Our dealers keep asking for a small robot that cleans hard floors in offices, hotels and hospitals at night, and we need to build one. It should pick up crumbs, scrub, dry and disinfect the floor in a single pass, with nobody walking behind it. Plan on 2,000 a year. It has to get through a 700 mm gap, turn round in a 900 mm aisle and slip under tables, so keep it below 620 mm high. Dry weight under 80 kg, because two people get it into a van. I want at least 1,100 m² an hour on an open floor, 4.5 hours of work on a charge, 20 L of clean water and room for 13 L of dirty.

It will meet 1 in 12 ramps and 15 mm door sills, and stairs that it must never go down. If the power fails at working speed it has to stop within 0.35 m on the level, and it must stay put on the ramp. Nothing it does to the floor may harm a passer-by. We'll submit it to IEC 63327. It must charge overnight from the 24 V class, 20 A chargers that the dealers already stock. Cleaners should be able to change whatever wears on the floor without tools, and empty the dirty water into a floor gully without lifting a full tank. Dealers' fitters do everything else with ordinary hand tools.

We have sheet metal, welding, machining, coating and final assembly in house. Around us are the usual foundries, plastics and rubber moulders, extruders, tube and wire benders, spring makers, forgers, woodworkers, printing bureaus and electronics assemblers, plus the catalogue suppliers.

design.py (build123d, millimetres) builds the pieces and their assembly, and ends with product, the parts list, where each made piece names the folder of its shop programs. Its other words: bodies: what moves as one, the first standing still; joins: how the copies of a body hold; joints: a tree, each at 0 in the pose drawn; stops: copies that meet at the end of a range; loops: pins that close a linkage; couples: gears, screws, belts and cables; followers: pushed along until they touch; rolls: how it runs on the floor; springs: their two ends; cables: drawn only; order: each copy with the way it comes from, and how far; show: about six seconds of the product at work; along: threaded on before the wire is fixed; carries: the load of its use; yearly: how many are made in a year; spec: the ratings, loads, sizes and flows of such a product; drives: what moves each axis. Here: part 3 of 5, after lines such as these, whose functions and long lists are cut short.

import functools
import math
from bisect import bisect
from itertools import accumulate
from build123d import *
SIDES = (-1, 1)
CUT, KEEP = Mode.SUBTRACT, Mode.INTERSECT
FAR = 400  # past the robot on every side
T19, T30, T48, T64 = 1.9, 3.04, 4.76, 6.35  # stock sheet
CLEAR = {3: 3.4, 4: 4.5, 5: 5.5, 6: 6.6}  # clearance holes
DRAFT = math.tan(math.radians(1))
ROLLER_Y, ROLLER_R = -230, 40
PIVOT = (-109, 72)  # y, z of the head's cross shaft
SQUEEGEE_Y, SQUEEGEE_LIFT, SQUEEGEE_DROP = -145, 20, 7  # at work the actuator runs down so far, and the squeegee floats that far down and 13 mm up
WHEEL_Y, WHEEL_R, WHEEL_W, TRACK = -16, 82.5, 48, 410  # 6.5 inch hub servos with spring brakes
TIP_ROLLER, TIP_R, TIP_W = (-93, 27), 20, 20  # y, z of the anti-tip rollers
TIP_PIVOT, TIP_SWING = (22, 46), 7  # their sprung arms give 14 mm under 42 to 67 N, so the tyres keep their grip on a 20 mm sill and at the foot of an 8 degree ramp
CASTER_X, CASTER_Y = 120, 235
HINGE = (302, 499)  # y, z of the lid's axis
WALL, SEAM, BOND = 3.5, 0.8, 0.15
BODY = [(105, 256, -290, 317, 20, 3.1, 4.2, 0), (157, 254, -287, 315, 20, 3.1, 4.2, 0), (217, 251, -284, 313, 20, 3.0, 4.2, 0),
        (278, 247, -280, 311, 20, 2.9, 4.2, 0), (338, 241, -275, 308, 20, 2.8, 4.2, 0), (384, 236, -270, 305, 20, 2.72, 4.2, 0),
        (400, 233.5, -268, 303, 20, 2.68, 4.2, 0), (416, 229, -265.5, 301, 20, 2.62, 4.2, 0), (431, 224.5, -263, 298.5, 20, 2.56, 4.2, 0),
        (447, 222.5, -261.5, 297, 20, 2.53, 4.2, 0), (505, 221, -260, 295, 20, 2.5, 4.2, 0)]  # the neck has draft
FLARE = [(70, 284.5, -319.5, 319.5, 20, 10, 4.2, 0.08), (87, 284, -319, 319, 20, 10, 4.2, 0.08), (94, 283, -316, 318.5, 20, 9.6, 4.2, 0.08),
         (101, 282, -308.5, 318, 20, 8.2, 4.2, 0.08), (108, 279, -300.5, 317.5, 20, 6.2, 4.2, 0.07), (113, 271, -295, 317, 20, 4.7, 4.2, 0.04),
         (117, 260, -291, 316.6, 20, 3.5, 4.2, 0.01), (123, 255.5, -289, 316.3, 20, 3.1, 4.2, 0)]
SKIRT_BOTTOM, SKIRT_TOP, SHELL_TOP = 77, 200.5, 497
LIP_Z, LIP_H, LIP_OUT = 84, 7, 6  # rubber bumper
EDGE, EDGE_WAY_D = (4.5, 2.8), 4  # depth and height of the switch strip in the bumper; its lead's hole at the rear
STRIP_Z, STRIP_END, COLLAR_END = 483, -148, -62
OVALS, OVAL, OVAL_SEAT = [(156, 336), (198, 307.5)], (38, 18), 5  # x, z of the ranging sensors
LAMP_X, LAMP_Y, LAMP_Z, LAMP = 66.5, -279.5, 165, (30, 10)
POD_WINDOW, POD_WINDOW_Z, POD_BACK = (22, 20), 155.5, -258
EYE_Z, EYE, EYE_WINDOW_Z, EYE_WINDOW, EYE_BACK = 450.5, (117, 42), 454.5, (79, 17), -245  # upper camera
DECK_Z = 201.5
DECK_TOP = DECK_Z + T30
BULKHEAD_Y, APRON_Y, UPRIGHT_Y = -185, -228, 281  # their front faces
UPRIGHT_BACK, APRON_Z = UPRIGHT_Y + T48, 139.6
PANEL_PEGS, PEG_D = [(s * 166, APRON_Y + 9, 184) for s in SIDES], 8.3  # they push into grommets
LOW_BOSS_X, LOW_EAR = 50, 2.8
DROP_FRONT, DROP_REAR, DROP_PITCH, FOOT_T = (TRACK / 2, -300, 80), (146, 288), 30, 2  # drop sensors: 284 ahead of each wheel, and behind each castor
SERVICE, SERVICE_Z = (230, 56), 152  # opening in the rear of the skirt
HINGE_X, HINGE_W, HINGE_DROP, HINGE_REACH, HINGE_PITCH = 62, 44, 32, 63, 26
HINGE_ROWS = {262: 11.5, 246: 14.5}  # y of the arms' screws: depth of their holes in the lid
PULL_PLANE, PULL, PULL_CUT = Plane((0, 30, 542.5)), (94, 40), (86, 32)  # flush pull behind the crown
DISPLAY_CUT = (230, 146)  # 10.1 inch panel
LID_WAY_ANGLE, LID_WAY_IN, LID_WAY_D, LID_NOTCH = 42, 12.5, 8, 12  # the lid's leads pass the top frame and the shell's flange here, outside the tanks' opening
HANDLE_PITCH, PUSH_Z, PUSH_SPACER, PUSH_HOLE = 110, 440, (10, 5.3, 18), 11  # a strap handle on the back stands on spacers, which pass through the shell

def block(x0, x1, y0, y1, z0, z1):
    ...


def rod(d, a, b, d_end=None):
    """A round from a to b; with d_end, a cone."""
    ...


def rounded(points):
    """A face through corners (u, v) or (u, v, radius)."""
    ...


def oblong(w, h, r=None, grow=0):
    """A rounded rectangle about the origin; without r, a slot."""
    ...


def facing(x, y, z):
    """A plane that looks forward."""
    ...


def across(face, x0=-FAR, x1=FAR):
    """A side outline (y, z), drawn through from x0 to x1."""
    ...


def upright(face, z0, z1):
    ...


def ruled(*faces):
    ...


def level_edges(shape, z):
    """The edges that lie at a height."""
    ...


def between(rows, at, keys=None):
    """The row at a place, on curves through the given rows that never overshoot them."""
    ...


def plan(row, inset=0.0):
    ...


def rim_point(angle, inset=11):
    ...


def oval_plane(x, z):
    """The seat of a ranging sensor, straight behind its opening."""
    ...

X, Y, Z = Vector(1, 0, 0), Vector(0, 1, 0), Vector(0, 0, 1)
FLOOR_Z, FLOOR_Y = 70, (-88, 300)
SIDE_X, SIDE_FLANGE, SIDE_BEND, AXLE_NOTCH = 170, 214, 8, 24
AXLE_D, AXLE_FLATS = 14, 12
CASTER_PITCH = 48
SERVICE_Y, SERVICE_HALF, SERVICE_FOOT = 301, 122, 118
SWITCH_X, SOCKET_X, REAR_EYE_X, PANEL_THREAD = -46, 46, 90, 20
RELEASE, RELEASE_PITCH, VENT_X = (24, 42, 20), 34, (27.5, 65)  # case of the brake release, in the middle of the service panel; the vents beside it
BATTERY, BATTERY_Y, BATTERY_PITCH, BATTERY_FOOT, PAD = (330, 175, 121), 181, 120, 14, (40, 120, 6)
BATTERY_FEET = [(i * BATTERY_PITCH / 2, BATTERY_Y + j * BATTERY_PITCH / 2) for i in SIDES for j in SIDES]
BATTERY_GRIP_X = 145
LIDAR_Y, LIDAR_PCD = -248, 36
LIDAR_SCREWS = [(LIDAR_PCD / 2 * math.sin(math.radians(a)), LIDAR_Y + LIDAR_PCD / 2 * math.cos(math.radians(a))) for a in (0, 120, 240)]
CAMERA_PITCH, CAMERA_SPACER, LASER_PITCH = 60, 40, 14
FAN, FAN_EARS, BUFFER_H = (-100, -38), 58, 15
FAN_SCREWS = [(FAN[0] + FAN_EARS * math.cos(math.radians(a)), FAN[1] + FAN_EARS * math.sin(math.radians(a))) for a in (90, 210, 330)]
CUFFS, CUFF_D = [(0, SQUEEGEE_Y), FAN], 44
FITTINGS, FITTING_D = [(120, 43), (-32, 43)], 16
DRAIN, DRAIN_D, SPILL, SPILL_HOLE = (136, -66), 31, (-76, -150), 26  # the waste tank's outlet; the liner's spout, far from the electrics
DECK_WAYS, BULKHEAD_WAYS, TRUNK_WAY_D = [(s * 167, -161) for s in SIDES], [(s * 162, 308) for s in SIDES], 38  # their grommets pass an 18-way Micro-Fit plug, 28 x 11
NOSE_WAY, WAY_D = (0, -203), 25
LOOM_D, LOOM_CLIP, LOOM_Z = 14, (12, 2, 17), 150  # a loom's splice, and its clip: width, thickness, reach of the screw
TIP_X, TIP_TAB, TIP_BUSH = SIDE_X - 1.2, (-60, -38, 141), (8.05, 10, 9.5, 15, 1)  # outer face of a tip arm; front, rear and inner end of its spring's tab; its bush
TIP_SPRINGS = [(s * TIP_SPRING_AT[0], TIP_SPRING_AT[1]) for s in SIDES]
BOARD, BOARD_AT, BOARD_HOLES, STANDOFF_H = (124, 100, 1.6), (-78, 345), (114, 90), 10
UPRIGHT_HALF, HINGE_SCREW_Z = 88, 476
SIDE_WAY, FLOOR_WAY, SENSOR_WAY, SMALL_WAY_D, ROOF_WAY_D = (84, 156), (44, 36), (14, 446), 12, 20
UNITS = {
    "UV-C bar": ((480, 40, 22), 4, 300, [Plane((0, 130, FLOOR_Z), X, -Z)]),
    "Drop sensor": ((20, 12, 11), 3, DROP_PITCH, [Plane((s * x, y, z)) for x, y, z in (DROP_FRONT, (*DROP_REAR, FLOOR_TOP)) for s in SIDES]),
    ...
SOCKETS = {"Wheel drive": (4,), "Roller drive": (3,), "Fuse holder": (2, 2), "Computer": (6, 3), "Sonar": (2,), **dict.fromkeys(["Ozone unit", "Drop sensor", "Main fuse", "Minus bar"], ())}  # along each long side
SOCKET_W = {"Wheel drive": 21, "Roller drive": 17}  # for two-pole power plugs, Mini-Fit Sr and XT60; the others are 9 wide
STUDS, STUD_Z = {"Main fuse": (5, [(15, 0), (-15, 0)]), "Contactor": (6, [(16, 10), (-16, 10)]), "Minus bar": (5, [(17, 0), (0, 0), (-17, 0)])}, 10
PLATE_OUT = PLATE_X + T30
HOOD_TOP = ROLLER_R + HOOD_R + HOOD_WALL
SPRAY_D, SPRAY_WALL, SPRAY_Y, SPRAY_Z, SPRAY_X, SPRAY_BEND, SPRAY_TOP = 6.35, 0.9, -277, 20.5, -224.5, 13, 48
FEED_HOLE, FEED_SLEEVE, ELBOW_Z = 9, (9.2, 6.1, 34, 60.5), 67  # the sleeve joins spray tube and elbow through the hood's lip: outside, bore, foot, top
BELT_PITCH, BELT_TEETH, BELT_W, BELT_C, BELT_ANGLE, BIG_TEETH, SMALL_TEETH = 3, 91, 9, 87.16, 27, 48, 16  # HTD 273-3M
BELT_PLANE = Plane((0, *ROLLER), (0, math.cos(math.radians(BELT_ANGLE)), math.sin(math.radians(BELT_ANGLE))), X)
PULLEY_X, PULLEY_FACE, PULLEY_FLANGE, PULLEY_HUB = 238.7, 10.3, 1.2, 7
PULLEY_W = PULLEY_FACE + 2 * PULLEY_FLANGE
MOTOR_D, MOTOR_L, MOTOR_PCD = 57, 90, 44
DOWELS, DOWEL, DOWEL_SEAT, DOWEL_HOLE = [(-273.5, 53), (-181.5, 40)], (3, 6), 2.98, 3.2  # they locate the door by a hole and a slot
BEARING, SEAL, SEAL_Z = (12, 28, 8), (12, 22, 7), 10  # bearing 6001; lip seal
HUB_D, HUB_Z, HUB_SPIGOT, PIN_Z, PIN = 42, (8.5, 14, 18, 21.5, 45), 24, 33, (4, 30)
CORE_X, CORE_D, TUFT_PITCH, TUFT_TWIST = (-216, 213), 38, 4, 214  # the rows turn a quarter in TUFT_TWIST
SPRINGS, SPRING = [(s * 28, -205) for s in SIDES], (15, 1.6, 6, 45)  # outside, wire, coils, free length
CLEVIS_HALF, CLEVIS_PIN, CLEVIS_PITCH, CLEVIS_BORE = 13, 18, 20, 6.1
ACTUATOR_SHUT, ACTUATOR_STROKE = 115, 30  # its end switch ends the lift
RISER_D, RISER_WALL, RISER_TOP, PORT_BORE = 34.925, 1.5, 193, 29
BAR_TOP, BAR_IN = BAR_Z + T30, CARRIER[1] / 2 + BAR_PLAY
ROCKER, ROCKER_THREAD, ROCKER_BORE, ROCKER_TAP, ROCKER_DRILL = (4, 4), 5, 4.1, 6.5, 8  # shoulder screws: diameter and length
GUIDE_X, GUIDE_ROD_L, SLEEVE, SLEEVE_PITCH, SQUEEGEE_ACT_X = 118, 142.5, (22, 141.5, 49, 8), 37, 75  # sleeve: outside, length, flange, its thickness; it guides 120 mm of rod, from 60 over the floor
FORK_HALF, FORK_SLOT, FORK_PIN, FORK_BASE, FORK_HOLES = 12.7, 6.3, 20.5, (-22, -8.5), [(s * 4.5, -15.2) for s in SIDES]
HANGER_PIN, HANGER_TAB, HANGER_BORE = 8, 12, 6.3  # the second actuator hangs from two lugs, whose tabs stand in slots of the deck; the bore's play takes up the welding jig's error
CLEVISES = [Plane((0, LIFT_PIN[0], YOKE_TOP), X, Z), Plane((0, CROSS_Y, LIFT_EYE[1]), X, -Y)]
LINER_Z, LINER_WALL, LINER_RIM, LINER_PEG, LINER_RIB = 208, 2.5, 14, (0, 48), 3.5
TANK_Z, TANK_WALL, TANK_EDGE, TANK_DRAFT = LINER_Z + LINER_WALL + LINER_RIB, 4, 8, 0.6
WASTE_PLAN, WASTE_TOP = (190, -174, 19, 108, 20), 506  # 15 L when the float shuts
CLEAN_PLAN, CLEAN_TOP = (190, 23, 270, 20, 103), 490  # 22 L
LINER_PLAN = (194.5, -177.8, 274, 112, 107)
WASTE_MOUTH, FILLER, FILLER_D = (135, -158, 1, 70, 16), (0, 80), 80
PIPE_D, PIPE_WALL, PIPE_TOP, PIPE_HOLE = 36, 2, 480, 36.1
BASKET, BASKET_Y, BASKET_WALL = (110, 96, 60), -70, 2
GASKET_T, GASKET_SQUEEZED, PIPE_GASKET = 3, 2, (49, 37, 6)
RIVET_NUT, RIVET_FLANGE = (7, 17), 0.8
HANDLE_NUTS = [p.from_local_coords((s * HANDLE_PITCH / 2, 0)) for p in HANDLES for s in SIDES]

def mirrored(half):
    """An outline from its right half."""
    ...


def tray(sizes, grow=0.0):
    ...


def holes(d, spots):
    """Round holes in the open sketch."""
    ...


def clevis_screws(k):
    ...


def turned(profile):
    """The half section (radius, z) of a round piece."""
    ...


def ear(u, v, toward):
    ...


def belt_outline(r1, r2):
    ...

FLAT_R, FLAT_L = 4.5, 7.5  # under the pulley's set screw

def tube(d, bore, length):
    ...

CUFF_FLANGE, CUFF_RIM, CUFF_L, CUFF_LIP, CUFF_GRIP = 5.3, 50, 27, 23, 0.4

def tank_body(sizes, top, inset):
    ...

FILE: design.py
def make_waste_tank():
    with BuildPart() as tank:
        add(tank_body(WASTE_PLAN, WASTE_TOP, 0))
        add(tank_body(WASTE_PLAN, WASTE_TOP, TANK_WALL), mode=CUT)
        add([upright(tray(WASTE_MOUTH), WASTE_TOP - 6, WASTE_TOP + 1), *(rod(PIPE_HOLE, (x, y, TANK_Z - 1), (x, y, TANK_Z + 6)) for x, y in CUFFS)], mode=CUT)
        add([rod(DRAIN_D, (*DRAIN, TANK_Z - 1), (*DRAIN, TANK_Z + 6)), *(rod(RIVET_NUT[0], p + Z, p - Z * 6) for p in HANDLE_NUTS[:4])], mode=CUT)
    return tank.part


def make_clean_tank():
    with BuildPart() as tank:
        add(tank_body(CLEAN_PLAN, CLEAN_TOP, 0))
        add(tank_body(CLEAN_PLAN, CLEAN_TOP, TANK_WALL), mode=CUT)
        add([rod(FILLER_D, (*FILLER, CLEAN_TOP - 6), (*FILLER, CLEAN_TOP + 1)), *(rod(FITTING_D, (x, y, TANK_Z - 1), (x, y, TANK_Z + 6)) for x, y in FITTINGS)], mode=CUT)
        add([rod(RIVET_NUT[0], p + Z, p - Z * 6) for p in HANDLE_NUTS[4:]], mode=CUT)
    return tank.part


def make_standpipe():
    return tube(PIPE_D, PIPE_D - 2 * PIPE_WALL, PIPE_TOP - TANK_Z)


def liner_body(inset, top):
    body = ruled(*(Plane.XY.offset(z) * tray(LINER_PLAN, -inset - (LINER_Z + LINER_RIM - z) * DRAFT) for z in (LINER_Z + inset, top)))
    return body.fillet(1.5 * LINER_WALL - inset, level_edges(body, LINER_Z + inset))


DOCK_RIM, COLLAR_Z, SPOUT = 8, (DECK_TOP + 0.6, TANK_Z - 0.5), (23.5, 19, 14)  # a dock's flange over its hole; the spout's outside, bore and length
LINER_COLLARS = [(CUFF_RIM, p) for p in CUFFS] + [(FITTING_D + DOCK_RIM, p) for p in FITTINGS] + [(DRAIN_D + DOCK_RIM, DRAIN)]
LINER_RIBS = [(s * x, y0, y1) for s in SIDES for x, y0, y1 in ((58, -160, 20), (58, 60, 260), (140, -118, -94), (140, 0, 230), (176, -70, 180))] + [(0, -105, 260)]


def make_liner():
    """A drip tray. Its collars seal round the rubber cuffs and docks, and its spout leads spills to the floor at the squeegee."""
    floor, (low, high), (spout, bore, length) = LINER_Z + LINER_WALL, COLLAR_Z, SPOUT
    with BuildPart() as liner:
        add(liner_body(0, LINER_Z + LINER_RIM))
        add(liner_body(LINER_WALL, LINER_Z + LINER_RIM + 1), mode=CUT)
        for x, y0, y1 in LINER_RIBS:  # it stands on those below, and the tanks on those above
            for tip, root in ((DECK_TOP, LINER_Z), (TANK_Z, floor)):
                add(ruled(*(Plane.XY.offset(z) * Pos(x, (y0 + y1) / 2) * oblong(w, y1 - y0 + w, 0.4) for z, w in ((tip, 1.5), (root, 1.7)))))
        add(rod(4, (*LINER_PEG, LINER_Z - length), (*LINER_PEG, LINER_Z), 4.5))  # a peg that finds its hole in the deck
        add([rod(d + 3.2, (*p, tip), (*p, root), d + 3.4) for d, p in LINER_COLLARS for tip, root in ((low, LINER_Z), (high, floor))])
        add(rod(spout - 0.5, (*SPILL, LINER_Z - length), (*SPILL, LINER_Z), spout))
        add([*(rod(d + 0.2, (*p, low), (*p, high), d - 0.7) for d, p in LINER_COLLARS), rod(bore + 0.5, (*SPILL, LINER_Z - length), (*SPILL, floor), bore)], mode=CUT)
    return liner.part


TANK_LID_Z = WASTE_TOP + GASKET_SQUEEZED  # as the fan's suction draws it down
BAFFLE_Y, BAFFLE_X, BAFFLE_Z = (WASTE_MOUTH[1] + 1.4, -100), 21, PIPE_TOP + 4


def make_tank_lid():
    top = TANK_LID_Z + WALL

    def baffle(z, less):
        """It turns what rises in the inlet pipe into the basket."""
        (front, rear), out, wall = BAFFLE_Y, BAFFLE_X - less, 2 - 2 * less
        return Plane.XY.offset(z) * rounded([(out, rear - less), (out - wall, rear - less), (out - wall, front + less + wall, 6), (wall - out, front + less + wall, 6),
                                             (wall - out, rear - less), (-out, rear - less), (-out, front + less, 6 + wall), (out, front + less, 6 + wall)])

    with BuildPart() as lid:
        extrude(Plane.XY.offset(TANK_LID_Z) * tray(WASTE_MOUTH, 7), WALL)
        for grow, lean, mode in ((-0.6, -0.3, Mode.ADD), (-2.6, 0.3, CUT)):  # rim that enters the tank's mouth
            add(ruled(Plane.XY.offset(TANK_LID_Z - 7) * tray(WASTE_MOUTH, grow + lean), Plane.XY.offset(TANK_LID_Z) * tray(WASTE_MOUTH, grow)), mode=mode)
        add(ruled(baffle(BAFFLE_Z, 0.35), baffle(TANK_LID_Z, 0)))
        add(ruled(*(Plane.XY.offset(z) * Pos(0, -80) * oblong(w, t, 0.5) for z, w, t in ((top, 110, 2.6), (top + 14, 90, 1.9)))))  # grip
    return lid.part


def make_tank_gasket():
    with BuildPart() as gasket:
        with BuildSketch():
            add(tray(WASTE_MOUTH, 6.5))
            add(tray(WASTE_MOUTH), mode=CUT)
        extrude(amount=GASKET_T)
    return gasket.part


SOCKET_D, SOCKET_L, CARTRIDGE_AT = 40.8, 14, (32, BASKET_Y + 24)
BASKET_SCREW = (PIPE_D / 2 + 9, SQUEEGEE_Y, PIPE_TOP - SOCKET_L / 2)  # a thumb screw locks the basket on its pipe


def basket_body(inset, top):
    return ruled(*(Plane.XY.offset(z) * Pos(0, BASKET_Y) * oblong(*BASKET[:2], 10, -inset - (PIPE_TOP - z) * 2 * DRAFT) for z in (PIPE_TOP - BASKET[2] + inset, top)))


def basket_moulding():
    top, floor = PIPE_TOP + BASKET_WALL, PIPE_TOP - BASKET[2]
    with BuildPart() as basket:
        add(basket_body(0, top))
        add(upright(rounded(mirrored([(19, SQUEEGEE_Y), (30, BASKET_Y - BASKET[1] / 2 + 1)])), PIPE_TOP, top))
        add(rod(SOCKET_D - 0.5, (0, SQUEEGEE_Y, PIPE_TOP - SOCKET_L), (0, SQUEEGEE_Y, top), SOCKET_D))  # it sits on the inlet pipe
        add(ruled(*(Plane.XY.offset(z) * Pos(BASKET_SCREW[0] - 5, SQUEEGEE_Y) * oblong(10, 8.4, 1, grow) for z, grow in ((PIPE_TOP - SOCKET_L, -0.1), (top, 0.12)))))
        add(ruled(*(Plane.XY.offset(z) * Pos(BASKET_SCREW[0] - 4.4, SQUEEGEE_Y) * oblong(2.2, 4.4, 0.6, grow) for z, grow in ((PIPE_TOP - SOCKET_L, 0.1), (PIPE_TOP, -0.1)))), mode=CUT)
        add(ruled(*(Plane.XY.offset(z) * Pos(0, BASKET_Y - BASKET[1] / 2 - 3) * oblong(t, 9, 0.3) for z, t in ((PIPE_TOP - SOCKET_L + 1, 1.4), (PIPE_TOP, 1.7)))))  # rib
        add([basket_body(BASKET_WALL, top + 1), rod(PIPE_D + 0.6, (0, SQUEEGEE_Y, PIPE_TOP - SOCKET_L), (0, SQUEEGEE_Y, PIPE_TOP), PIPE_D + 0.3),
             rod(27, (0, SQUEEGEE_Y + 2.5, PIPE_TOP), (0, SQUEEGEE_Y + 2.5, top))], mode=CUT)
        with BuildSketch(Plane.XY.offset(floor)):  # sieve
            with Locations(*[(x, BASKET_Y + y) for x in range(-42, 43, 7) for y in (-24, 0, 24) if x < 14 or y < 20]):
                SlotOverall(19, 2.5, 90)
            with Locations(CARTRIDGE_AT):
                Circle(12.1)
        extrude(amount=BASKET_WALL, mode=CUT)
    return basket.part


def make_basket():
    with BuildPart() as basket:
        add(basket_moulding())
        add(rod(3, Vector(BASKET_SCREW) + X, Vector(BASKET_SCREW) - X * 11), mode=CUT)
    return basket.part


EDGE_X, EDGE_Y = BOARD[0] / 2, BOARD[1] / 2
BOARD_PLUGS = {"Left trunk": (-EDGE_X, -24), "Clean level": (-EDGE_X, 0), "Stop button": (-EDGE_X, 20), "Right trunk": (EDGE_X, -24), "Computer": (EDGE_X, 9),
               "Left ovals": (-38, EDGE_Y), "LED tape": (-12, EDGE_Y), "Right ovals": (14, EDGE_Y), "Waste level": (40, EDGE_Y), "Sonars": (-24, -EDGE_Y),
               "Left drop": (-6, -EDGE_Y), "Right drop": (9, -EDGE_Y), "Lamps": (24, -EDGE_Y)}
PEGS, PEG_IN = {"Left trunk": (-9.85, 9.85), "Right trunk": (-9.85, 9.85), "Stop button": (0,), "Computer": (0,)}, 4.58  # Micro-Fit 3.0 headers


def plug_place(name):
    """Where a plug's mouth lies on the board, and the way that it looks."""
    u, v = BOARD_PLUGS[name]
    return u, v, X * math.copysign(1, u) if abs(u) == EDGE_X else Y * math.copysign(1, v)


def make_control_board():
    with BuildPart() as board:
        with BuildSketch():
            Rectangle(*BOARD[:2])
            with GridLocations(*BOARD_HOLES, 2, 2):
                Circle(1.6, mode=CUT)
            for name, pegs in PEGS.items():
                u, v, out = plug_place(name)
                holes(3, [Vector(u, v + d) - out * PEG_IN for d in pegs])
        extrude(amount=BOARD[2])
    return board.part


# ---------------------------------------------------------------- bought units, outsides only
def post(d, z0, z1, x=0, y=0):
    return rod(d, (x, y, z0), (x, y, z1))


AXLE_L, RELEASE_ARM = 28, (92, 5)  # where the brake's release cable ends: over the axle, and out from its shoulder


def make_hub_stator():
    """Axle of a hub servo, along z from its shoulder; motor and brake leads leave through its bore. The brake is the can beside the shoulder, with its release arm."""
    with BuildPart() as axle:
        add(post(AXLE_D, -AXLE_L, 0) & block(-AXLE_FLATS / 2, AXLE_FLATS / 2, -10, 10, -AXLE_L, 0))
        add([post(22, 0, 48), post(112, 18, 42), post(64, 1, 14)])
        add([block(-7, 7, 0, RELEASE_ARM[0], 1, 3.2), rod(8, (-9, *RELEASE_ARM), (9, *RELEASE_ARM))])
        add(post(8.2, -AXLE_L, 5), mode=CUT)
    return axle.part


WHEEL_GAP = TRACK / 2 - WHEEL_W / 2 - SIDE_X - T64


def make_hub_rotor():
    near, far = WHEEL_GAP, WHEEL_GAP + WHEEL_W
    with BuildPart() as wheel:
        add(post(2 * WHEEL_R, near, far))
        fillet(wheel.edges().filter_by(GeomType.CIRCLE), 7)
        add([post(22.1, 0, 48.3), post(113, 17.7, 42.3), post(65, 0, 14.3)], mode=CUT)
        for z, way in ((near, 1), (far, -1)):
            revolve(turned([(24, z), (66, z), (64, z + 3 * way), (27, z + 3 * way)]), Axis.Z, mode=CUT)
    return wheel.part


CASTER_TRAIL, CASTER_R = 23, 25


def make_caster_plate():
    with BuildPart() as plate:
        with BuildSketch():
            RectangleRounded(60, 60, 5)
            with GridLocations(CASTER_PITCH, CASTER_PITCH, 2, 2):
                Circle(3.1, mode=CUT)
        extrude(amount=-2)
        add([rod(29, (0, 0, -2), (0, 0, -5.9), 37), post(8, -12.4, -2), post(12, -14, -12.2)])  # race and king pin
    return plate.part


def make_caster_fork():
    axle = (0, CASTER_TRAIL, CASTER_R - FLOOR_Z)
    with BuildPart() as fork:
        add(across(rounded([(-20, -10), (20, -10), (CASTER_TRAIL + 9, axle[2] - 8, 7), (CASTER_TRAIL - 9, axle[2] - 8, 7), (-20, -18)]), -14.5, 14.5))
        add(block(-12.5, 12.5, -50, 50, -80, -12), mode=CUT)
        add([rod(40, (0, 0, -10), (0, 0, -6), 37), rod(6, (-14, *axle[1:]), (14, *axle[1:])), *(rod(10, (s * 14.5, *axle[1:]), (s * 18, *axle[1:])) for s in SIDES)])
        add(post(8.2, -13, 0), mode=CUT)
    return fork.part


def make_caster_wheel():
    with BuildPart() as wheel:
        add(post(2 * CASTER_R, -10, 10))
        fillet(wheel.edges().filter_by(GeomType.CIRCLE), 3.2)
        add([post(33, s * 4, s * 10) for s in SIDES], mode=CUT)
        add(post(15, -12.3, 12.3))
        Hole(3.1)
    return wheel.part


def make_tip_roller():
    with BuildPart() as wheel:
        add(post(2 * TIP_R, 1.5, TIP_W - 1.5))
        fillet(wheel.edges().filter_by(GeomType.CIRCLE), 4)
        add(post(15, 0.2, TIP_W - 0.2))
        Hole(4.1)
    return wheel.part


def sockets(name):
    """The mouths of a unit's sockets, in its own frame."""
    (w, d, h), *_ = UNITS[name]
    return [((k - (n - 1) / 2) * w / n, side * d / 2, 0.45 * h) for n, side in zip(SOCKETS.get(name, (1,)), (1, -1)) for k in range(n)]


@functools.cache
def cased(name, *windows, ribs=0):
    """A unit on two feet, with windows (x, width, depth, radius) or cooling ribs on top, and keyed sockets along its sides."""
    (w, d, h), screw, pitch, _ = UNITS[name]
    half = SOCKET_W.get(name, 9) / 2
    with BuildPart() as unit:
        extrude(oblong(w, d, 2.5), h)
        extrude(oblong(pitch + 2.5 * screw, min(d, 4 * screw) - 1, 2), FOOT_T)
        for k in range(ribs):
            add(block(-w, w, (k - ribs / 2) * d / (ribs + 2) + 1, (k + 1 - ribs / 2) * d / (ribs + 2) - 1, h - 5, h), mode=CUT)
        for x, *size in windows:
            extrude(Plane((x, 0, h)) * oblong(*size), -1, mode=CUT)
        for x, y, z in sockets(name):
            add([block(x - half, x + half, y - 4, y + 4, z - 0.18 * h, z + 0.18 * h), block(x - 1, x + 1, y - 4, y + 4, z, z + 0.25 * h)], mode=CUT)
        for s in SIDES:
            add([post(CLEAR[screw], 0, FOOT_T, s * pitch / 2), post(2.3 * screw, FOOT_T, h, s * pitch / 2)], mode=CUT)
    return unit.part


def studded(name):
    """A unit on two feet with studs and nuts, each in an open corner of the case."""
    (w, d, h), *_ = UNITS[name]
    m, spots = STUDS[name]
    with BuildPart() as unit:
        add(cased(name))
        if h > STUD_Z:
            add([block(x - math.copysign(8.5, x), math.copysign(w, x), y - 9, d, STUD_Z, h) for x, y in spots], mode=CUT)
        add([part for x, y in spots for part in (post(m, STUD_Z, STUD_Z + 14, x, y), post(2 * m, STUD_Z, STUD_Z + 5, x, y), Pos(x, y, STUD_Z + 5) * nut(m - 1, 2 * m - 2, m - 1))])
    return unit.part


def make_loom_clip():
    """A rubber-lined P-clip round z; its tab lies on the cross member."""
    wide, t, reach = LOOM_CLIP
    back = LOOM_D / 2 + t
    with BuildPart() as clip:
        add([post(LOOM_D + 2 * t, -wide / 2, wide / 2), block(0, reach + 6, back - t, back, -wide / 2, wide / 2)])
        add([post(LOOM_D, -wide, wide), rod(CLEAR[4], (reach, 0, 0), (reach, back, 0))], mode=CUT)
    return clip.part


def make_drop_sensor():
    """It looks down, through a window between its feet."""
    with BuildPart() as sensor:
        add(cased("Drop sensor"))
        extrude(oblong(9, 5), 0.8, mode=CUT)
    return sensor.part


def make_front_drop_sensor():
    """It looks 45 degrees forward, under the skirt's edge, through a slanted window in a notch."""
    with BuildPart() as sensor:
        add(cased("Drop sensor"))
        add(across(rounded([(4, -1), (-1, 4), (-6, -1)]), -4.5, 4.5), mode=CUT)
    return sensor.part


def wet_unit(name, shapes, *passage):
    """A unit on two feet with a passage between two barbs for 6 mm tube."""
    _, screw, pitch, _ = UNITS[name]
    with BuildPart() as unit:
        extrude(oblong(pitch + 2.5 * screw, 4 * screw, 2), FOOT_T)
        add([*shapes, *(rod(7, a, b) for a, b in zip(passage, passage[1:]))])
        add([*(rod(4.5, a, b) for a, b in zip(passage, passage[1:])), *(post(CLEAR[screw], 0, FOOT_T, s * pitch / 2) for s in SIDES)], mode=CUT)
    return unit.part


def make_pump():
    return wet_unit("Pump", [rod(40, (0, -50, 23), (0, 16, 23)), block(-22, 22, 16, 50, 0, 46), block(-14, 14, -30, 16, 0, 8)], (-32, 34, 34), (32, 34, 34))


def make_valve():
    return wet_unit("Valve", [block(-11, 11, -15, 15, 0, 20), post(26, 20, 46), block(-6, 6, 0, 17, 30, 42)], (0, -26, 11), (0, 26, 11))


def make_strainer():
    return wet_unit("Strainer", [post(28, 0, 38), post(31, 38, 52)], (0, 0, 63), (0, 0, 34), (0, -25, 34))


def make_drain_valve():
    """Its spout passes through the floor plate; the motor lies in front."""
    (d, _, h), screw, pitch, _ = UNITS["Drain valve"]
    with BuildPart() as valve:
        extrude(oblong(pitch + 2.5 * screw, 4 * screw, 2), FOOT_T)
        add([post(d, 0, h), post(24, -20, 0), post(22, h, h + 22), upright(Pos(0, -28) * oblong(30, 32, 4), 8, h)])
        add([post(19, -20, h + 22), *(post(CLEAR[screw], 0, FOOT_T, s * pitch / 2) for s in SIDES)], mode=CUT)
    return valve.part


BATTERY_SOCKETS = (-60, 110)  # load and charge, for SB50 plugs
SB50, SB50_IN, SB50_Z, SB50_RECESS = (37, 48, 16), 12, 105, 60  # a plug's width, length and height; how far it goes in; its height on the case; width of the recess that it lies in, open to fingers from above


def make_battery():
    with BuildPart() as pack:
        extrude(Plane.XY.offset(3) * oblong(*BATTERY[:2], 8), BATTERY[2] - 3)
        chamfer(pack.faces().sort_by(Axis.Z)[-1].edges(), 3)
        add([post(d, z, 3, x, y - BATTERY_Y) for x, y in BATTERY_FEET for d, z in ((26, 0), (BATTERY_FOOT, -5))])  # the feet stand in holes of the floor
        add([block(s * (BATTERY_GRIP_X - 10), s * (BATTERY_GRIP_X + 10), -45, 45, BATTERY[2] - 20, BATTERY[2]) for s in SIDES], mode=CUT)  # grips
        (w, long, h), front = SB50, -BATTERY[1] / 2
        add([block(x - SB50_RECESS / 2, x + SB50_RECESS / 2, front, front + long - SB50_IN, SB50_Z - h / 2, BATTERY[2]) for x in BATTERY_SOCKETS], mode=CUT)
        add([block(x - w / 2, x + w / 2, front, front + long, SB50_Z - h / 2, SB50_Z + h / 2) for x in BATTERY_SOCKETS], mode=CUT)
    return pack.part


FAN_TOP = DECK_Z - BUFFER_H


def make_blower():
    """Bypass blower with its muffler; z = 0 is the top of its ears."""
    with BuildPart() as blower:
        revolve(turned([(15, 6), (RISER_D / 2, 6), (RISER_D / 2, -11), (25, -11), (25, 0), (46, 0), (50, -4), (50, -39), (42, -45), (42, -71), (40, -71), (40, -106), (15, -106)]), Axis.Z)
        for x, y in FAN_SCREWS:
            add(Pos(0, 0, -2.5) * ear(x - FAN[0], y - FAN[1], (0, 0)))
            add(post(CLEAR[4], -3, 0, x - FAN[0], y - FAN[1]), mode=CUT)
    return blower.part


def make_buffer():
    with BuildPart() as buffer:
        add(post(15, 0, BUFFER_H))
        add([post(4, 0, 4), post(4, BUFFER_H - 4, BUFFER_H)], mode=CUT)
    return buffer.part

def make_actuator_body():
    """Rear eye at the origin, pin along x, stroke along z."""
    with BuildPart() as body:
        add([rod(14, (-9.7, 0, 0), (9.7, 0, 0)), block(-9.7, 9.7, -7, 7, 0, 14), upright(Pos(0, 13) * oblong(28, 54, 12), 14, 36), post(22, 36, ACTUATOR_SHUT - 12), post(26, 36, 88, 0, 26)])
        add([rod(6.1, (-10, 0, 0), (10, 0, 0)), post(12.1, 40, ACTUATOR_SHUT), post(17.2, 40, 52 + ACTUATOR_STROKE)], mode=CUT)
    return body.part


def make_actuator_rod():
    with BuildPart() as ram:
        add([rod(14, (-9.7, 0, 0), (9.7, 0, 0)), post(12, 40 - ACTUATOR_SHUT, 0), post(17, 40 - ACTUATOR_SHUT, 52 - ACTUATOR_SHUT)])
        add(rod(6.1, (-10, 0, 0), (10, 0, 0)), mode=CUT)
    return ram.part


def make_clevis_pin():
    with BuildPart() as pin:
        revolve(turned([(0, -15), (5, -15), (5, -13), (3, -13), (3, 13.1), (2.5, 13.1), (2.5, 13.85), (3, 13.85), (3, 16), (2.4, 16.6), (0, 16.6)]), Axis.Z)
    return pin.part


def make_roller_motor():
    with BuildPart() as motor:
        add([post(MOTOR_D, -MOTOR_L, 0), post(20, 0, 1.5)])
        chamfer(motor.edges().sort_by(Axis.Z)[0], 2)
        add([post(6.05, -70, 2), post(30.4, -60.2, -14.8), *(post(4, -8, 0, u * MOTOR_PCD / 2, v * MOTOR_PCD / 2) for u, v in ((1, 0), (0, 1), (0, -1)))], mode=CUT)
    return motor.part


MOTOR_FLAT = 2.5


def make_roller_rotor():
    with BuildPart() as rotor:
        add([post(5.99, -69, 23), post(30, -60, -15)])
        add(block(MOTOR_FLAT, 4, -4, 4, 8, 23), mode=CUT)
    return rotor.part


def pitch_radius(teeth):
    return teeth * BELT_PITCH / (2 * math.pi)


def pulley(teeth, bore, hub, flanged):
    """HTD 3M pulley; its hub is outward, with a set screw."""
    tip = pitch_radius(teeth) - 0.38
    rim = 2 * tip + (3.5 if flanged else -4)
    with BuildPart() as wheel:
        with BuildSketch(Plane.XY.offset(PULLEY_FLANGE)):
            Circle(tip)
            with PolarLocations(tip, teeth):
                Polygon((0.3, 1.2), (-0.8, 0.9), (-1.28, 0.45), (-1.28, -0.45), (-0.8, -0.9), (0.3, -1.2), align=None, mode=CUT)
        extrude(amount=PULLEY_FACE)
        add([post(rim, 0, PULLEY_FLANGE), post(rim, PULLEY_W - PULLEY_FLANGE, PULLEY_W), post(hub, PULLEY_W, PULLEY_W + PULLEY_HUB)])
        add([post(bore, 0, 30), rod(3, (0, 0, PULLEY_W + PULLEY_HUB / 2), (hub, 0, PULLEY_W + PULLEY_HUB / 2))], mode=CUT)
    return wheel.part


BELT_LEAN = math.asin((pitch_radius(BIG_TEETH) - pitch_radius(SMALL_TEETH)) / BELT_C)
BELT_RUN = BELT_C * math.cos(BELT_LEAN)
BELT_PHASE = (math.radians(BELT_ANGLE) - BELT_LEAN) * pitch_radius(BIG_TEETH) % BELT_PITCH  # a tooth lies over the roller's axis


def belt_point(s, h):
    """s along the pitch line, clockwise from the top of the large pulley, and h outside it."""
    r1, r2, a = pitch_radius(BIG_TEETH), pitch_radius(SMALL_TEETH), BELT_LEAN
    if s < BELT_RUN:
        return (r1 + h) * math.sin(a) + s * math.cos(a), (r1 + h) * math.cos(a) - s * math.sin(a)
    if (s := s - BELT_RUN) < r2 * (math.pi - 2 * a):
        return BELT_C + (r2 + h) * math.cos(math.pi / 2 - a - s / r2), (r2 + h) * math.sin(math.pi / 2 - a - s / r2)
    if (s := s - r2 * (math.pi - 2 * a)) < BELT_RUN:
        return BELT_C + (r2 + h) * math.sin(a) - s * math.cos(a), -(r2 + h) * math.cos(a) - s * math.sin(a)
    t = a - math.pi / 2 - (s - BELT_RUN) / r1
    return (r1 + h) * math.cos(t), (r1 + h) * math.sin(t)


def make_belt():
    tooth = [(-1.1, -0.38), (-0.4, -1.5), (0.4, -1.5), (1.1, -0.38)]
    with BuildPart() as belt:
        with BuildSketch(Plane.XY.offset(-BELT_W / 2)):
            add(belt_outline(pitch_radius(BIG_TEETH) + 0.8, pitch_radius(SMALL_TEETH) + 0.8))
            Polygon(*[belt_point(BELT_PHASE + k * BELT_PITCH + u, h) for k in range(BELT_TEETH) for u, h in tooth][::-1], align=None, mode=CUT)
        extrude(amount=BELT_W)
    return belt.part


def make_brush():
    """Four spiral rows of nylon tufts on a ribbed core; the last tufts splay outward."""
    count = int((CORE_X[1] - CORE_X[0] - 4) / TUFT_PITCH) + 1

    def tufts(splay):
        tuft = rounded([(splay - 1.1, -ROLLER_R + 0.04), (splay + 1.1, -ROLLER_R + 0.04), (0.9, -CORE_D / 2 + 0.5), (-0.9, -CORE_D / 2 + 0.5)])
        rib = Rot(45, 0, 0) * rod(CORE_D, (-1.5, 0, 0), (1.5, 0, 0))
        return rib.fuse(*(Rot(90 * row, 0, 0) * Solid.extrude(Plane.XZ.offset(-1.6) * tuft, (0, -3.2, 0)) for row in range(4))) - rod(CORE_D - 4, (-2, 0, 0), (2, 0, 0))

    rings = {splay: tufts(2.3 * splay) for splay in range(-5, 7)}
    with BuildPart() as brush:
        add(rod(CORE_D - 2, (CORE_X[0], 0, 0), (CORE_X[1], 0, 0)))
        add(rod(HUB_SPIGOT + 0.2, (CORE_X[0], 0, 0), (CORE_X[1], 0, 0)), mode=CUT)
        add([block(x, x - s * 15, -15.6, 15.6, -2.15, 2.15) for x, s in zip(CORE_X, SIDES)], mode=CUT)  # for the drive pins
        add([Pos(x := CORE_X[0] + 2.5 + k * TUFT_PITCH, 0, 0) * Rot(90 * abs(x) / TUFT_TWIST, 0, 0) * rings[max(k - count + 7, 0) - max(5 - k, 0)] for k in range(count)])
    return brush.part


def make_lip_seal():
    with BuildPart() as seal:
        revolve(turned([(SEAL[1] / 2, 0), (SEAL[1] / 2, SEAL[2]), (9.7, SEAL[2]), (9.7, 2), (8, 2), (8, 6.6), (7.4, 6.6), (SEAL[0] / 2, 5), (7.5, 0)]), Axis.Z)
    return seal.part


def open_ring(d, bore, t, gap):
    with BuildPart() as ring:
        add(tube(d, bore, t))
        add(block(0, d, -gap / 2, gap / 2, 0, t), mode=CUT)
    return ring.part


def flanged_bush(bore, outside, length, flange, t):
    with BuildPart() as bush:
        revolve(turned([(bore / 2, t), (flange / 2, t), (flange / 2, 0), (outside / 2, 0), (outside / 2, t - length + 0.6), (outside / 2 - 0.4, t - length), (bore / 2, t - length)]), Axis.Z)
    return bush.part


def make_lidar():
    with BuildPart() as lidar:
        revolve(turned([(0, 0), (24.5, 0), (24.5, 21), (23, 21.6), (23, 22.4), (23.4, 22.4), (23.2, 31), (22.6, 31.4), (22, 33.5), (19.5, 35), (0, 35)]), Axis.Z)
        add([post(3, 0, 7, x, y - LIDAR_Y) for x, y in LIDAR_SCREWS], mode=CUT)
    return lidar.part


CAMERA_DEPTH = BULKHEAD_Y - CAMERA_SPACER - EYE_BACK - 0.5


def make_upper_camera():
    with BuildPart() as camera:
        extrude(oblong(90, 25), CAMERA_DEPTH)
        with BuildSketch(Plane.XY.offset(CAMERA_DEPTH)):
            with Locations((0, 5.8)):
                with GridLocations(8.2, 0, 9, 1):
                    Rectangle(5, 2.8)  # vents
            with Locations((0, -3)):
                SlotOverall(74, 8)
        extrude(amount=-1, mode=CUT)
        add([post(3, 0, 9, s * CAMERA_PITCH / 2) for s in SIDES], mode=CUT)
    return camera.part


def make_low_camera():
    with BuildPart() as camera:
        extrude(oblong(2 * LOW_BOSS_X + 10, 15, 4), 11)
        extrude(Plane.XY.offset(11) * oblong(72, 8), -0.8, mode=CUT)
        add([post(3, 3, 11, s * LOW_BOSS_X) for s in SIDES], mode=CUT)
    return camera.part


def make_line_laser():
    depth = APRON_Y - POD_BACK - 0.3
    with BuildPart() as laser:
        extrude(oblong(27, 25, 2), depth)
        add([block(-8, 8, -4, -3, depth - 0.6, depth), *(post(3, 0, 7, s * LASER_PITCH / 2) for s in SIDES)], mode=CUT)
    return laser.part


def make_range_sensor():
    """Its flange bears on z = 0, from behind."""
    with BuildPart() as sensor:
        add(ruled(oblong(*OVAL, grow=-0.3), Plane.XY.offset(3) * oblong(OVAL[0] - 10, OVAL[1] - 2.5)))
        extrude(oblong(*OVAL, grow=1.5), -1.5)
        extrude(oblong(*OVAL, grow=-2), -11)
        add([post(13, 2.4, 3, s * 6.8) for s in SIDES], mode=CUT)  # the lenses of sender and receiver
    return sensor.part


def make_lamp_module():
    with BuildPart() as lamp:
        extrude(oblong(*LAMP, 3.5, 2), -5)
        add([block(x - 2, x + 2, -1.5, 1.5, 0, 1) for x in (-8, 0, 8)])
    return lamp.part


def rim_band(z, high, outer, inner):
    row = between(BODY, z)
    return Solid.extrude(Face(plan(row, outer), [plan(row, inner)]), (0, 0, high))


def make_led_tape():
    with BuildPart() as tape:
        add(rim_band(STRIP_Z + 1, 6, WALL + 0.2, WALL + 1.6) & block(-FAR, FAR, -FAR, STRIP_END - 25, 0, 600))
    return tape.part


def make_safety_edge():
    row = between(FLARE, LIP_Z)
    with BuildPart() as strip:
        extrude(Face(plan(row, -EDGE[0]), [plan(row, -BOND)]), EDGE[1] / 2, both=True)
    return strip.part


def make_lid_seal():
    with BuildPart() as seal:
        add(rim_band(SHELL_TOP, 3, 0.8, 6.5) - block(-HINGE_X - HINGE_W / 2 - 5, HINGE_X + HINGE_W / 2 + 5, 0, FAR, 0, 600))
    return seal.part


def make_display():
    with BuildPart() as display:
        extrude(oblong(DISPLAY_CUT[0] + 16, DISPLAY_CUT[1] + 14, 10), 1.8)
        extrude(Plane.XY.offset(1.8) * oblong(217, 136, 1), -0.2, mode=CUT)  # active area
        extrude(oblong(DISPLAY_CUT[0] - 2, DISPLAY_CUT[1] - 4, 4), -14)
    return display.part


def make_stop_button():
    with BuildPart() as button:
        add(post(30, 13, 27))
        fillet(button.edges().sort_by(Axis.Z)[-1], 7)
        add([post(13, 5, 13), post(20, 0, 5), post(16, -10, 0), block(-5.5, 5.5, -5.5, 5.5, -26, -10)])
    return button.part


def make_key_switch():
    with BuildPart() as switch:
        add([post(26, 0, 3), post(PANEL_THREAD, -12, 0), post(17, -26, -12), post(15, 3, 5), block(-1.5, 1.5, -8, 8, 5, 13)])
    return switch.part


SOCKET_NECK, SOCKET_RIM = (22, 1.5, 3), (25, 10)


def make_charge_socket():
    """Three sunk female contacts, plus, minus and pilot, and a keyway in the rim."""
    with BuildPart() as socket:
        add([post(27, 0, SOCKET_NECK[1]), post(*SOCKET_NECK), post(SOCKET_RIM[0], SOCKET_NECK[2], SOCKET_RIM[1]), post(PANEL_THREAD, -12, 0), post(17, -24, -12)])
        add([Pos(0, 0, -4) * tube(18, 15.6, 14), block(-1.2, 1.2, -11, -8, 4, SOCKET_RIM[1])], mode=CUT)
        add([post(d, -8, SOCKET_RIM[1], x, y) for d, x, y in ((3.7, -4, -1.2), (3.7, 4, -1.2), (2, 0, 4.4))], mode=CUT)
    return socket.part


def make_socket_cap():
    """It hangs by its strap from a ring in the socket's neck."""
    (neck, low, high), (rim, top) = SOCKET_NECK, SOCKET_RIM
    with BuildPart() as cap:
        add([post(29, low + 0.1, high - 0.1), post(29, high + 1, top + 2), block(-4, 4, -19, 0, top, top + 2)])
        add(across(rounded([(13, low + 0.1), (22, low + 0.1, 4), (22, top + 2, 4), (13, top + 2), (13, top + 0.7), (20.7, top + 0.7, 2.7), (20.7, high - 0.1, 2.7), (13, high - 0.1)]), -3, 3))
        add([post(neck - 0.7, 0, high), post(rim - 0.7, high, top)], mode=CUT)  # both are stretched on
    return cap.part


def make_release_case():
    """A cam in it draws two Bowden cables, goes over centre and works a switch."""
    w, d, deep = RELEASE
    with BuildPart() as case:
        extrude(oblong(w, d, 3), -deep)
        extrude(oblong(RELEASE_PITCH + 10, d + 8, 4), FOOT_T)
        add([post(10.1, -15, FOOT_T), *(post(CLEAR[3], 0, FOOT_T, s * RELEASE_PITCH / 2) for s in SIDES)], mode=CUT)
    return case.part


def make_release_handle():
    with BuildPart() as handle:
        add([post(10, -14.8, 5), post(15, FOOT_T + 0.2, 8), upright(oblong(9, 38, 4), 6, 17)])
    return handle.part


def make_lid_pull():
    """A cup with a lip for the fingers; its barbs catch under the lid's wall."""
    half, deep = PULL_CUT[1] / 2 - 0.15, 19
    with BuildPart() as pull:
        extrude(oblong(*PULL, 8), 1.5)
        extrude(oblong(*PULL_CUT, 4, -0.15), -deep)
        add([across(rounded([(s * half, -WALL - 0.15), (s * (half + 0.75), -WALL - 0.15), (s * half, -WALL - 4)]), -30, 30) for s in SIDES])
        extrude(Plane.XY.offset(-2) * oblong(*PULL_CUT, 4, -1.6), 3.5 - deep, mode=CUT)
        extrude(Plane((0, 4.4, 1.5)) * oblong(PULL_CUT[0] - 4, 19, 2.4), -4, mode=CUT)
    return pull.part


def make_hinge_leaf():
    """Fixed leaf of a friction hinge, with its pin; the axis is x."""
    back = UPRIGHT_BACK - HINGE[0]
    with BuildPart() as leaf:
        add(block(-HINGE_W / 2, HINGE_W / 2, back, back + 4, -HINGE_DROP, -7))
        add(rod(5, (-HINGE_W / 2, 0, 0), (HINGE_W / 2, 0, 0)))
        for s in SIDES:
            add([rod(10, (s * 11.1, 0, 0), (s * HINGE_W / 2, 0, 0)), across(rounded([(back + 2, -15), (2, -9), (2, -3), (-3, -3), (-5, -7), (back + 2, -7)]), s * 11.1, s * HINGE_W / 2)])
            add(rod(CLEAR[4], (s * HINGE_PITCH / 2, back, HINGE_SCREW_Z - HINGE[1]), (s * HINGE_PITCH / 2, back + 4, HINGE_SCREW_Z - HINGE[1])), mode=CUT)
    return leaf.part


def make_hinge_arm():
    with BuildPart() as arm:
        add([block(-HINGE_W / 2, HINGE_W / 2, -HINGE_REACH, -7, -4, 0), block(-11, 11, -8, 0, -4, 0), rod(10, (-11, 0, 0), (11, 0, 0))])
        add([rod(5.02, (-12, 0, 0), (12, 0, 0)), *(post(CLEAR[4], -4, 0, s * HINGE_PITCH / 2, y - HINGE[0]) for s in SIDES for y in HINGE_ROWS)], mode=CUT)
    return arm.part


def make_float_cage():
    """A duct on the fan's pipe, with a caged ball beside it that rises and shuts the duct when the tank is full."""
    cage_y = -52
    with BuildPart() as cage:
        add([upright(Pos(0, cage_y / 2) * oblong(50, 50 - cage_y, 24.5), 0, 24), post(42, -14, 0), post(43.4, -12, -3), block(20, 27, -3, 3, -12, -3), post(49, -58, 0, 0, cage_y)])
        add([upright(Pos(0, cage_y / 2) * oblong(47, 47 - cage_y, 23), 1.5, 22.5), post(PIPE_D, -14, 0), post(31, 0, 2), post(31, -2, 2, 0, cage_y), post(45, -56, -2, 0, cage_y)], mode=CUT)
        with Locations((0, cage_y, -30)):
            with PolarLocations(23.5, 10):
                Box(6, 8, 44, mode=CUT)
    return cage.part


def make_silver_cartridge():
    with BuildPart() as cartridge:
        add([post(24, -90, 0), post(30, 0, 4), block(-8, 8, -1.5, 1.5, 4, 16)])
    return cartridge.part


def make_filler_cap():
    with BuildPart() as cap:
        add([post(FILLER_D + 0.8, -8, 0), post(FILLER_D + 12, 0, 4), block(-30, 30, -4, 4, 4, 16)])
        add(post(FILLER_D - 6, -8, 1), mode=CUT)
        add(post(26, -8, 2, 0, 20))  # ozone filter
        add(post(1.5, -9, 4, 0, 20), mode=CUT)  # vent
    return cap.part


OUTLET_FLANGE, OUTLET_CAGE = 1.2, 20


def tank_outlet(hole):
    """A barbed bush whose valve lies inside the tank, in a cage. It shuts by itself, and its dock's spigot pushes it open."""
    outline = [(0.5, -OUTLET_FLANGE), (3, -OUTLET_FLANGE), (3, 0), (0.7, 0), (0.7, TANK_WALL + 0.2), (1.3, TANK_WALL + 0.2), (-0.5, 8), (-0.5, OUTLET_CAGE), (-3.3, OUTLET_CAGE), (-3.3, 2.5)]
    with BuildPart() as fitting:
        revolve(turned([(hole / 2 + r, z) for r, z in outline]), Axis.Z)
        add(block(-hole, hole, -hole / 6, hole / 6, SPIGOT_IN + 0.5, OUTLET_CAGE - 3), mode=CUT)
    return fitting.part


DOCK_L, DOCK_FLANGE, SPIGOT_IN = 25, 5.5, 8


def tank_dock(hole):
    """Sits in the deck like a grommet; its spigot stands up into a tank's outlet. z = 0 is the deck's top."""
    top = TANK_Z + SPIGOT_IN - DECK_TOP
    outline = [(-3, DOCK_FLANGE), (DOCK_RIM / 2, DOCK_FLANGE), (DOCK_RIM / 2, 0), (0, 0), (0, -T30), (1, -T30), (-0.5, -8), (-0.5, -12), (-4.5, -13), (-4.5, -DOCK_L), (-5.75, -DOCK_L),
               (-5.75, top), (-4.5, top), (-3, top - 2.5)]
    with BuildPart() as dock:
        revolve(turned([(hole / 2 + r, z) for r, z in outline]), Axis.Z)
    return dock.part


def strap_handle():
    """The strap lies flat, and slides out of its end caps to 25 mm when it is pulled."""
    end = HANDLE_PITCH / 2
    with BuildPart() as handle:
        for s in SIDES:
            add(upright(Pos(s * (end - 2), 0) * oblong(20, 22, 6), 0, 6))
        extrude(Plane.XZ * rounded(mirrored([(end - 30, 3.5, 40), (end - 8, 1), (end - 8, 4.5), (end - 30, 7, 40)])), 9, both=True)
        add([post(d, z, 7, s * end) for s in SIDES for d, z in ((CLEAR[5], 0), (10.5, FOOT_T))], mode=CUT)
    return handle.part


def make_rivet_nut():
    d, length = RIVET_NUT
    with BuildPart() as piece:
        add([post(d, -length, 0), post(d + 3, 0, RIVET_FLANGE)])
        add(post(5, 4 - length, RIVET_FLANGE), mode=CUT)
    return piece.part


def make_tube_elbow():
    """z = 0 is the axis of its level barb."""
    down = ELBOW_Z - SPRAY_TOP - 0.5
    with BuildPart() as elbow:
        add([post(6.6, -down, 3.3), rod(6.4, (0, 0, 0), (20, 0, 0))])
        add([post(4.5, -down, 2.3), rod(4.4, (0, 0, 0), (20, 0, 0))], mode=CUT)
    return elbow.part


def make_tube_plug():
    with BuildPart() as plug:
        add([post(SPRAY_D - 2 * SPRAY_WALL + 0.5, -6, 0), post(SPRAY_D, 0, 1.2)])
    return plug.part


GROMMETS = {SMALL_WAY_D: (8, 16, 0.9), ROOF_WAY_D: (15, 25, 1.1), WAY_D: (19, 30, 1.3), TRUNK_WAY_D: (32, 44, 1.3), LID_WAY_D: (5, 11, 0.7)}  # hole: bore, flange, overhang of the lip


@functools.cache
def grommet(hole, t):
    """A push-in grommet: its tapered lip goes through the hole first."""
    bore, flange, lip = GROMMETS[hole][0] / 2, GROMMETS[hole][1] / 2, hole / 2 + GROMMETS[hole][2]
    with BuildPart() as ring:
        revolve(turned([(bore, -2), (lip - 0.8, -2), (lip, -0.8), (lip, 0), (hole / 2, 0), (hole / 2, t), (flange, t), (flange, t + 1.2), (flange - 0.8, t + 2), (bore, t + 2)]), Axis.Z)
    return ring.part


# ---------------------------------------------------------------- standard parts
HEADS = {"ISO7380": {3: (5.7, 1.65, 2), 4: (7.6, 2.2, 2.5), 5: (9.5, 2.75, 3), 6: (10.5, 3.3, 4)}, "ISO4762": {3: (5.5, 3, 2.5), 4: (7, 4, 3)},
         "TAPPING": {2.9: (5.6, 2.4, 1.5), 3.9: (7.4, 3.2, 2)}}


@functools.cache
def screw(norm, d, length):
    with BuildPart() as piece:
        tip = [(0, -length), (0.39 * d, -length), (d / 2, 0.12 * d - length)]
        if norm == "TAPPING":
            wide, high, cross = HEADS[norm][d]
            revolve(turned([(0, -length), (0.1 * d, -length), (d / 2, 0.8 * d - length), (d / 2, 0), (wide / 2, 0), (wide / 2, 0.56 * high), (wide / 3, high), (0, high)]), Axis.Z)
            add([block(-cross, cross, -0.4, 0.4, high / 2, high), block(-0.4, 0.4, -cross, cross, high / 2, high)], mode=CUT)
            return piece.part
        if norm == "ISO10642":
            high, key, top = 0, d / 2 + 0.5, [(d / 2, -0.62 * d), (1.12 * d, 0)]
        else:
            wide, high, key = HEADS[norm][d]
            top = [(d / 2, 0), (wide / 2, 0)] + ([(wide / 2, 0.15 * high), (0.42 * wide, 0.55 * high), (0.22 * wide, high)] if norm == "ISO7380" else [(wide / 2, 0.9 * high), (0.45 * wide, high)])
        revolve(turned([*tip, *top, (0, high)]), Axis.Z)
        with BuildSketch(Plane.XY.offset(high)):
            RegularPolygon(key / 2, 6, major_radius=False)
        extrude(amount=-0.35 * d, mode=CUT)
    return piece.part


def nut(d, flats, high):
    with BuildPart() as piece:
        with BuildSketch():
            RegularPolygon(flats / 2, 6, major_radius=False)
            Circle(d / 2, mode=CUT)
        extrude(amount=high)
    return piece.part


def lock_nut(d, flats, high, over_all):
    with BuildPart() as piece:
        add([nut(d, flats, high), Pos(0, 0, high) * tube(0.9 * flats, d, over_all - high)])
    return piece.part


def knurled_screw(d, length):
    """A flat thumb screw, DIN 653."""
    with BuildPart() as piece:
        with BuildSketch():
            Polygon(*[((2 * d - 0.4 * (k % 2)) * math.cos(k * math.pi / 16), (2 * d - 0.4 * (k % 2)) * math.sin(k * math.pi / 16)) for k in range(32)], align=None)
        extrude(amount=d - 0.5)
        add(post(d, -length, 0))
    return piece.part


SHOULDERS = {8: (13, 5.5, 4, 6, 11, 2.5), ROCKER[0]: (7, 3, 2.5, 3, ROCKER_THREAD, 1)}  # shoulder: head, its height, key, thread, its length, relief


def shoulder_screw(length, d=8):
    head, high, key, m, reach, relief = SHOULDERS[d]
    with BuildPart() as piece:
        add([post(head, length, length + high), post(d, 0, length), post(0.77 * m, -relief, 0), post(m, -reach, -relief)])
        with BuildSketch(Plane.XY.offset(length + high)):
            RegularPolygon(key / 2, 6, major_radius=False)
        extrude(amount=-0.55 * high, mode=CUT)
    return piece.part


def make_dowel():
    with BuildPart() as pin:
        add(post(DOWEL[0], 0, DOWEL[1]))
        chamfer(pin.edges().filter_by(GeomType.CIRCLE), 0.4)
    return pin.part


def make_set_screw():
    with BuildPart() as piece:
        revolve(turned([(0, -4), (1.15, -4), (1.5, -3.64), (1.5, 0), (0, 0)]), Axis.Z)
        with BuildSketch():
            RegularPolygon(0.75, 6, major_radius=False)
        extrude(amount=-1.5, mode=CUT)
    return piece.part


# ---------------------------------------------------------------- places
def looking(points, way):
    return [Plane(p, z_dir=way) for p in points]


def level(spots, z, way):
    return looking([(p[0], p[1], z) for p in map(tuple, spots)], way)


def endwise(spots, x):
    return looking([(x, y, z) for y, z, *_ in spots], X * math.copysign(1, x))


def upon(spots, y, way):
    return looking([(p[0], y, p[-1]) for p in spots], way)


def on_feet(*names):
    return [Plane(p.from_local_coords((s * UNITS[n][2] / 2, 0, FOOT_T)), z_dir=p.z_dir) for n in names for p in UNITS[n][3] for s in SIDES]


def on_drive_end(u, v, x, turn=0):
    return BELT_PLANE.location * Pos(u, v, x) * Rot(0, 0, turn)


def in_clevis(k):
    return looking([p + CLEVISES[k].z_dir * T30 for p in clevis_screws(k)], CLEVISES[k].z_dir)


def behind_clevis(k, t):
    return looking([p - CLEVISES[k].z_dir * t for p in clevis_screws(k)], -CLEVISES[k].z_dir)


AXLES = [Plane((s * (SIDE_X + T64), WHEEL_Y, WHEEL_R), Y * s, X * s) for s in SIDES]
CASTERS = [Pos(s * CASTER_X, CASTER_Y, FLOOR_Z) for s in SIDES]
ON_PIVOT = lambda x, way: Plane((x, *PIVOT), Z, X * way).location
PINS = [Plane(at, Z, X) for at in (*(p.offset(CLEVIS_PIN).origin for p in CLEVISES), *((SQUEEGEE_ACT_X, SQUEEGEE_Y, z) for z in (DECK_Z - HANGER_PIN, BAR_TOP + FORK_PIN)))]
TIP_AXLES = [Plane((s * (TIP_X - T30), *TIP_ROLLER), Y, X * -s) for s in SIDES]
TIP_PIVOTS = [Plane((s * SIDE_X, *TIP_PIVOT), Y, X * -s) for s in SIDES]
GUIDE_SEATS = [Plane((x, y, HOOD_TOP)) for x, y in SPRINGS] + [Plane((x, y, FLOOR_Z), X, -Z) for x, y in TIP_SPRINGS]
LID_WAYS = [rim_point(s * LID_WAY_ANGLE, LID_WAY_IN) for s in SIDES]
SENSORS = [oval_plane(s * x, z) for s in SIDES for x, z in OVALS] + [Plane((s * REAR_EYE_X, SERVICE_Y, SERVICE_Z), X, Y) for s in SIDES]
LAMPS = [facing(s * LAMP_X, LAMP_Y, LAMP_Z) for s in SIDES]
ON_SERVICE = [Plane((x, SERVICE_Y + T30, SERVICE_Z), X, Y) for x in (SWITCH_X, SOCKET_X, 0)]
HINGES = [Pos(s * HINGE_X, *HINGE) for s in SIDES]
BOARD_PLANE = facing(BOARD_AT[0], BULKHEAD_Y + T30 - STANDOFF_H, BOARD_AT[1])
DOOR_OUT = -PLATE_OUT - T30
BIG_PULLEY = on_drive_end(0, 0, PULLEY_X, 90 - BELT_ANGLE)
SMALL_PULLEY = on_drive_end(BELT_C, 0, PULLEY_X, 90 - math.degrees(BELT_LEAN + (BELT_PHASE - BELT_RUN) / pitch_radius(SMALL_TEETH)) % (360 / SMALL_TEETH))
SET_SCREWS = [p * Pos(r + 4, 0, PULLEY_W + PULLEY_HUB / 2) * Rot(0, 90, 0) for p, r in ((BIG_PULLEY, FLAT_R), (SMALL_PULLEY, MOTOR_FLAT))]
TRUNK_WAYS = level(DECK_WAYS, DECK_Z, Z) + upon(BULKHEAD_WAYS, BULKHEAD_Y, Y)
THICK_WAYS = endwise([SIDE_WAY], -SIDE_X) + endwise([SIDE_WAY], SIDE_X)
SMALL_WAYS = upon(PANEL_PEGS, APRON_Y, Y) + upon([SENSOR_WAY], BULKHEAD_Y, Y)
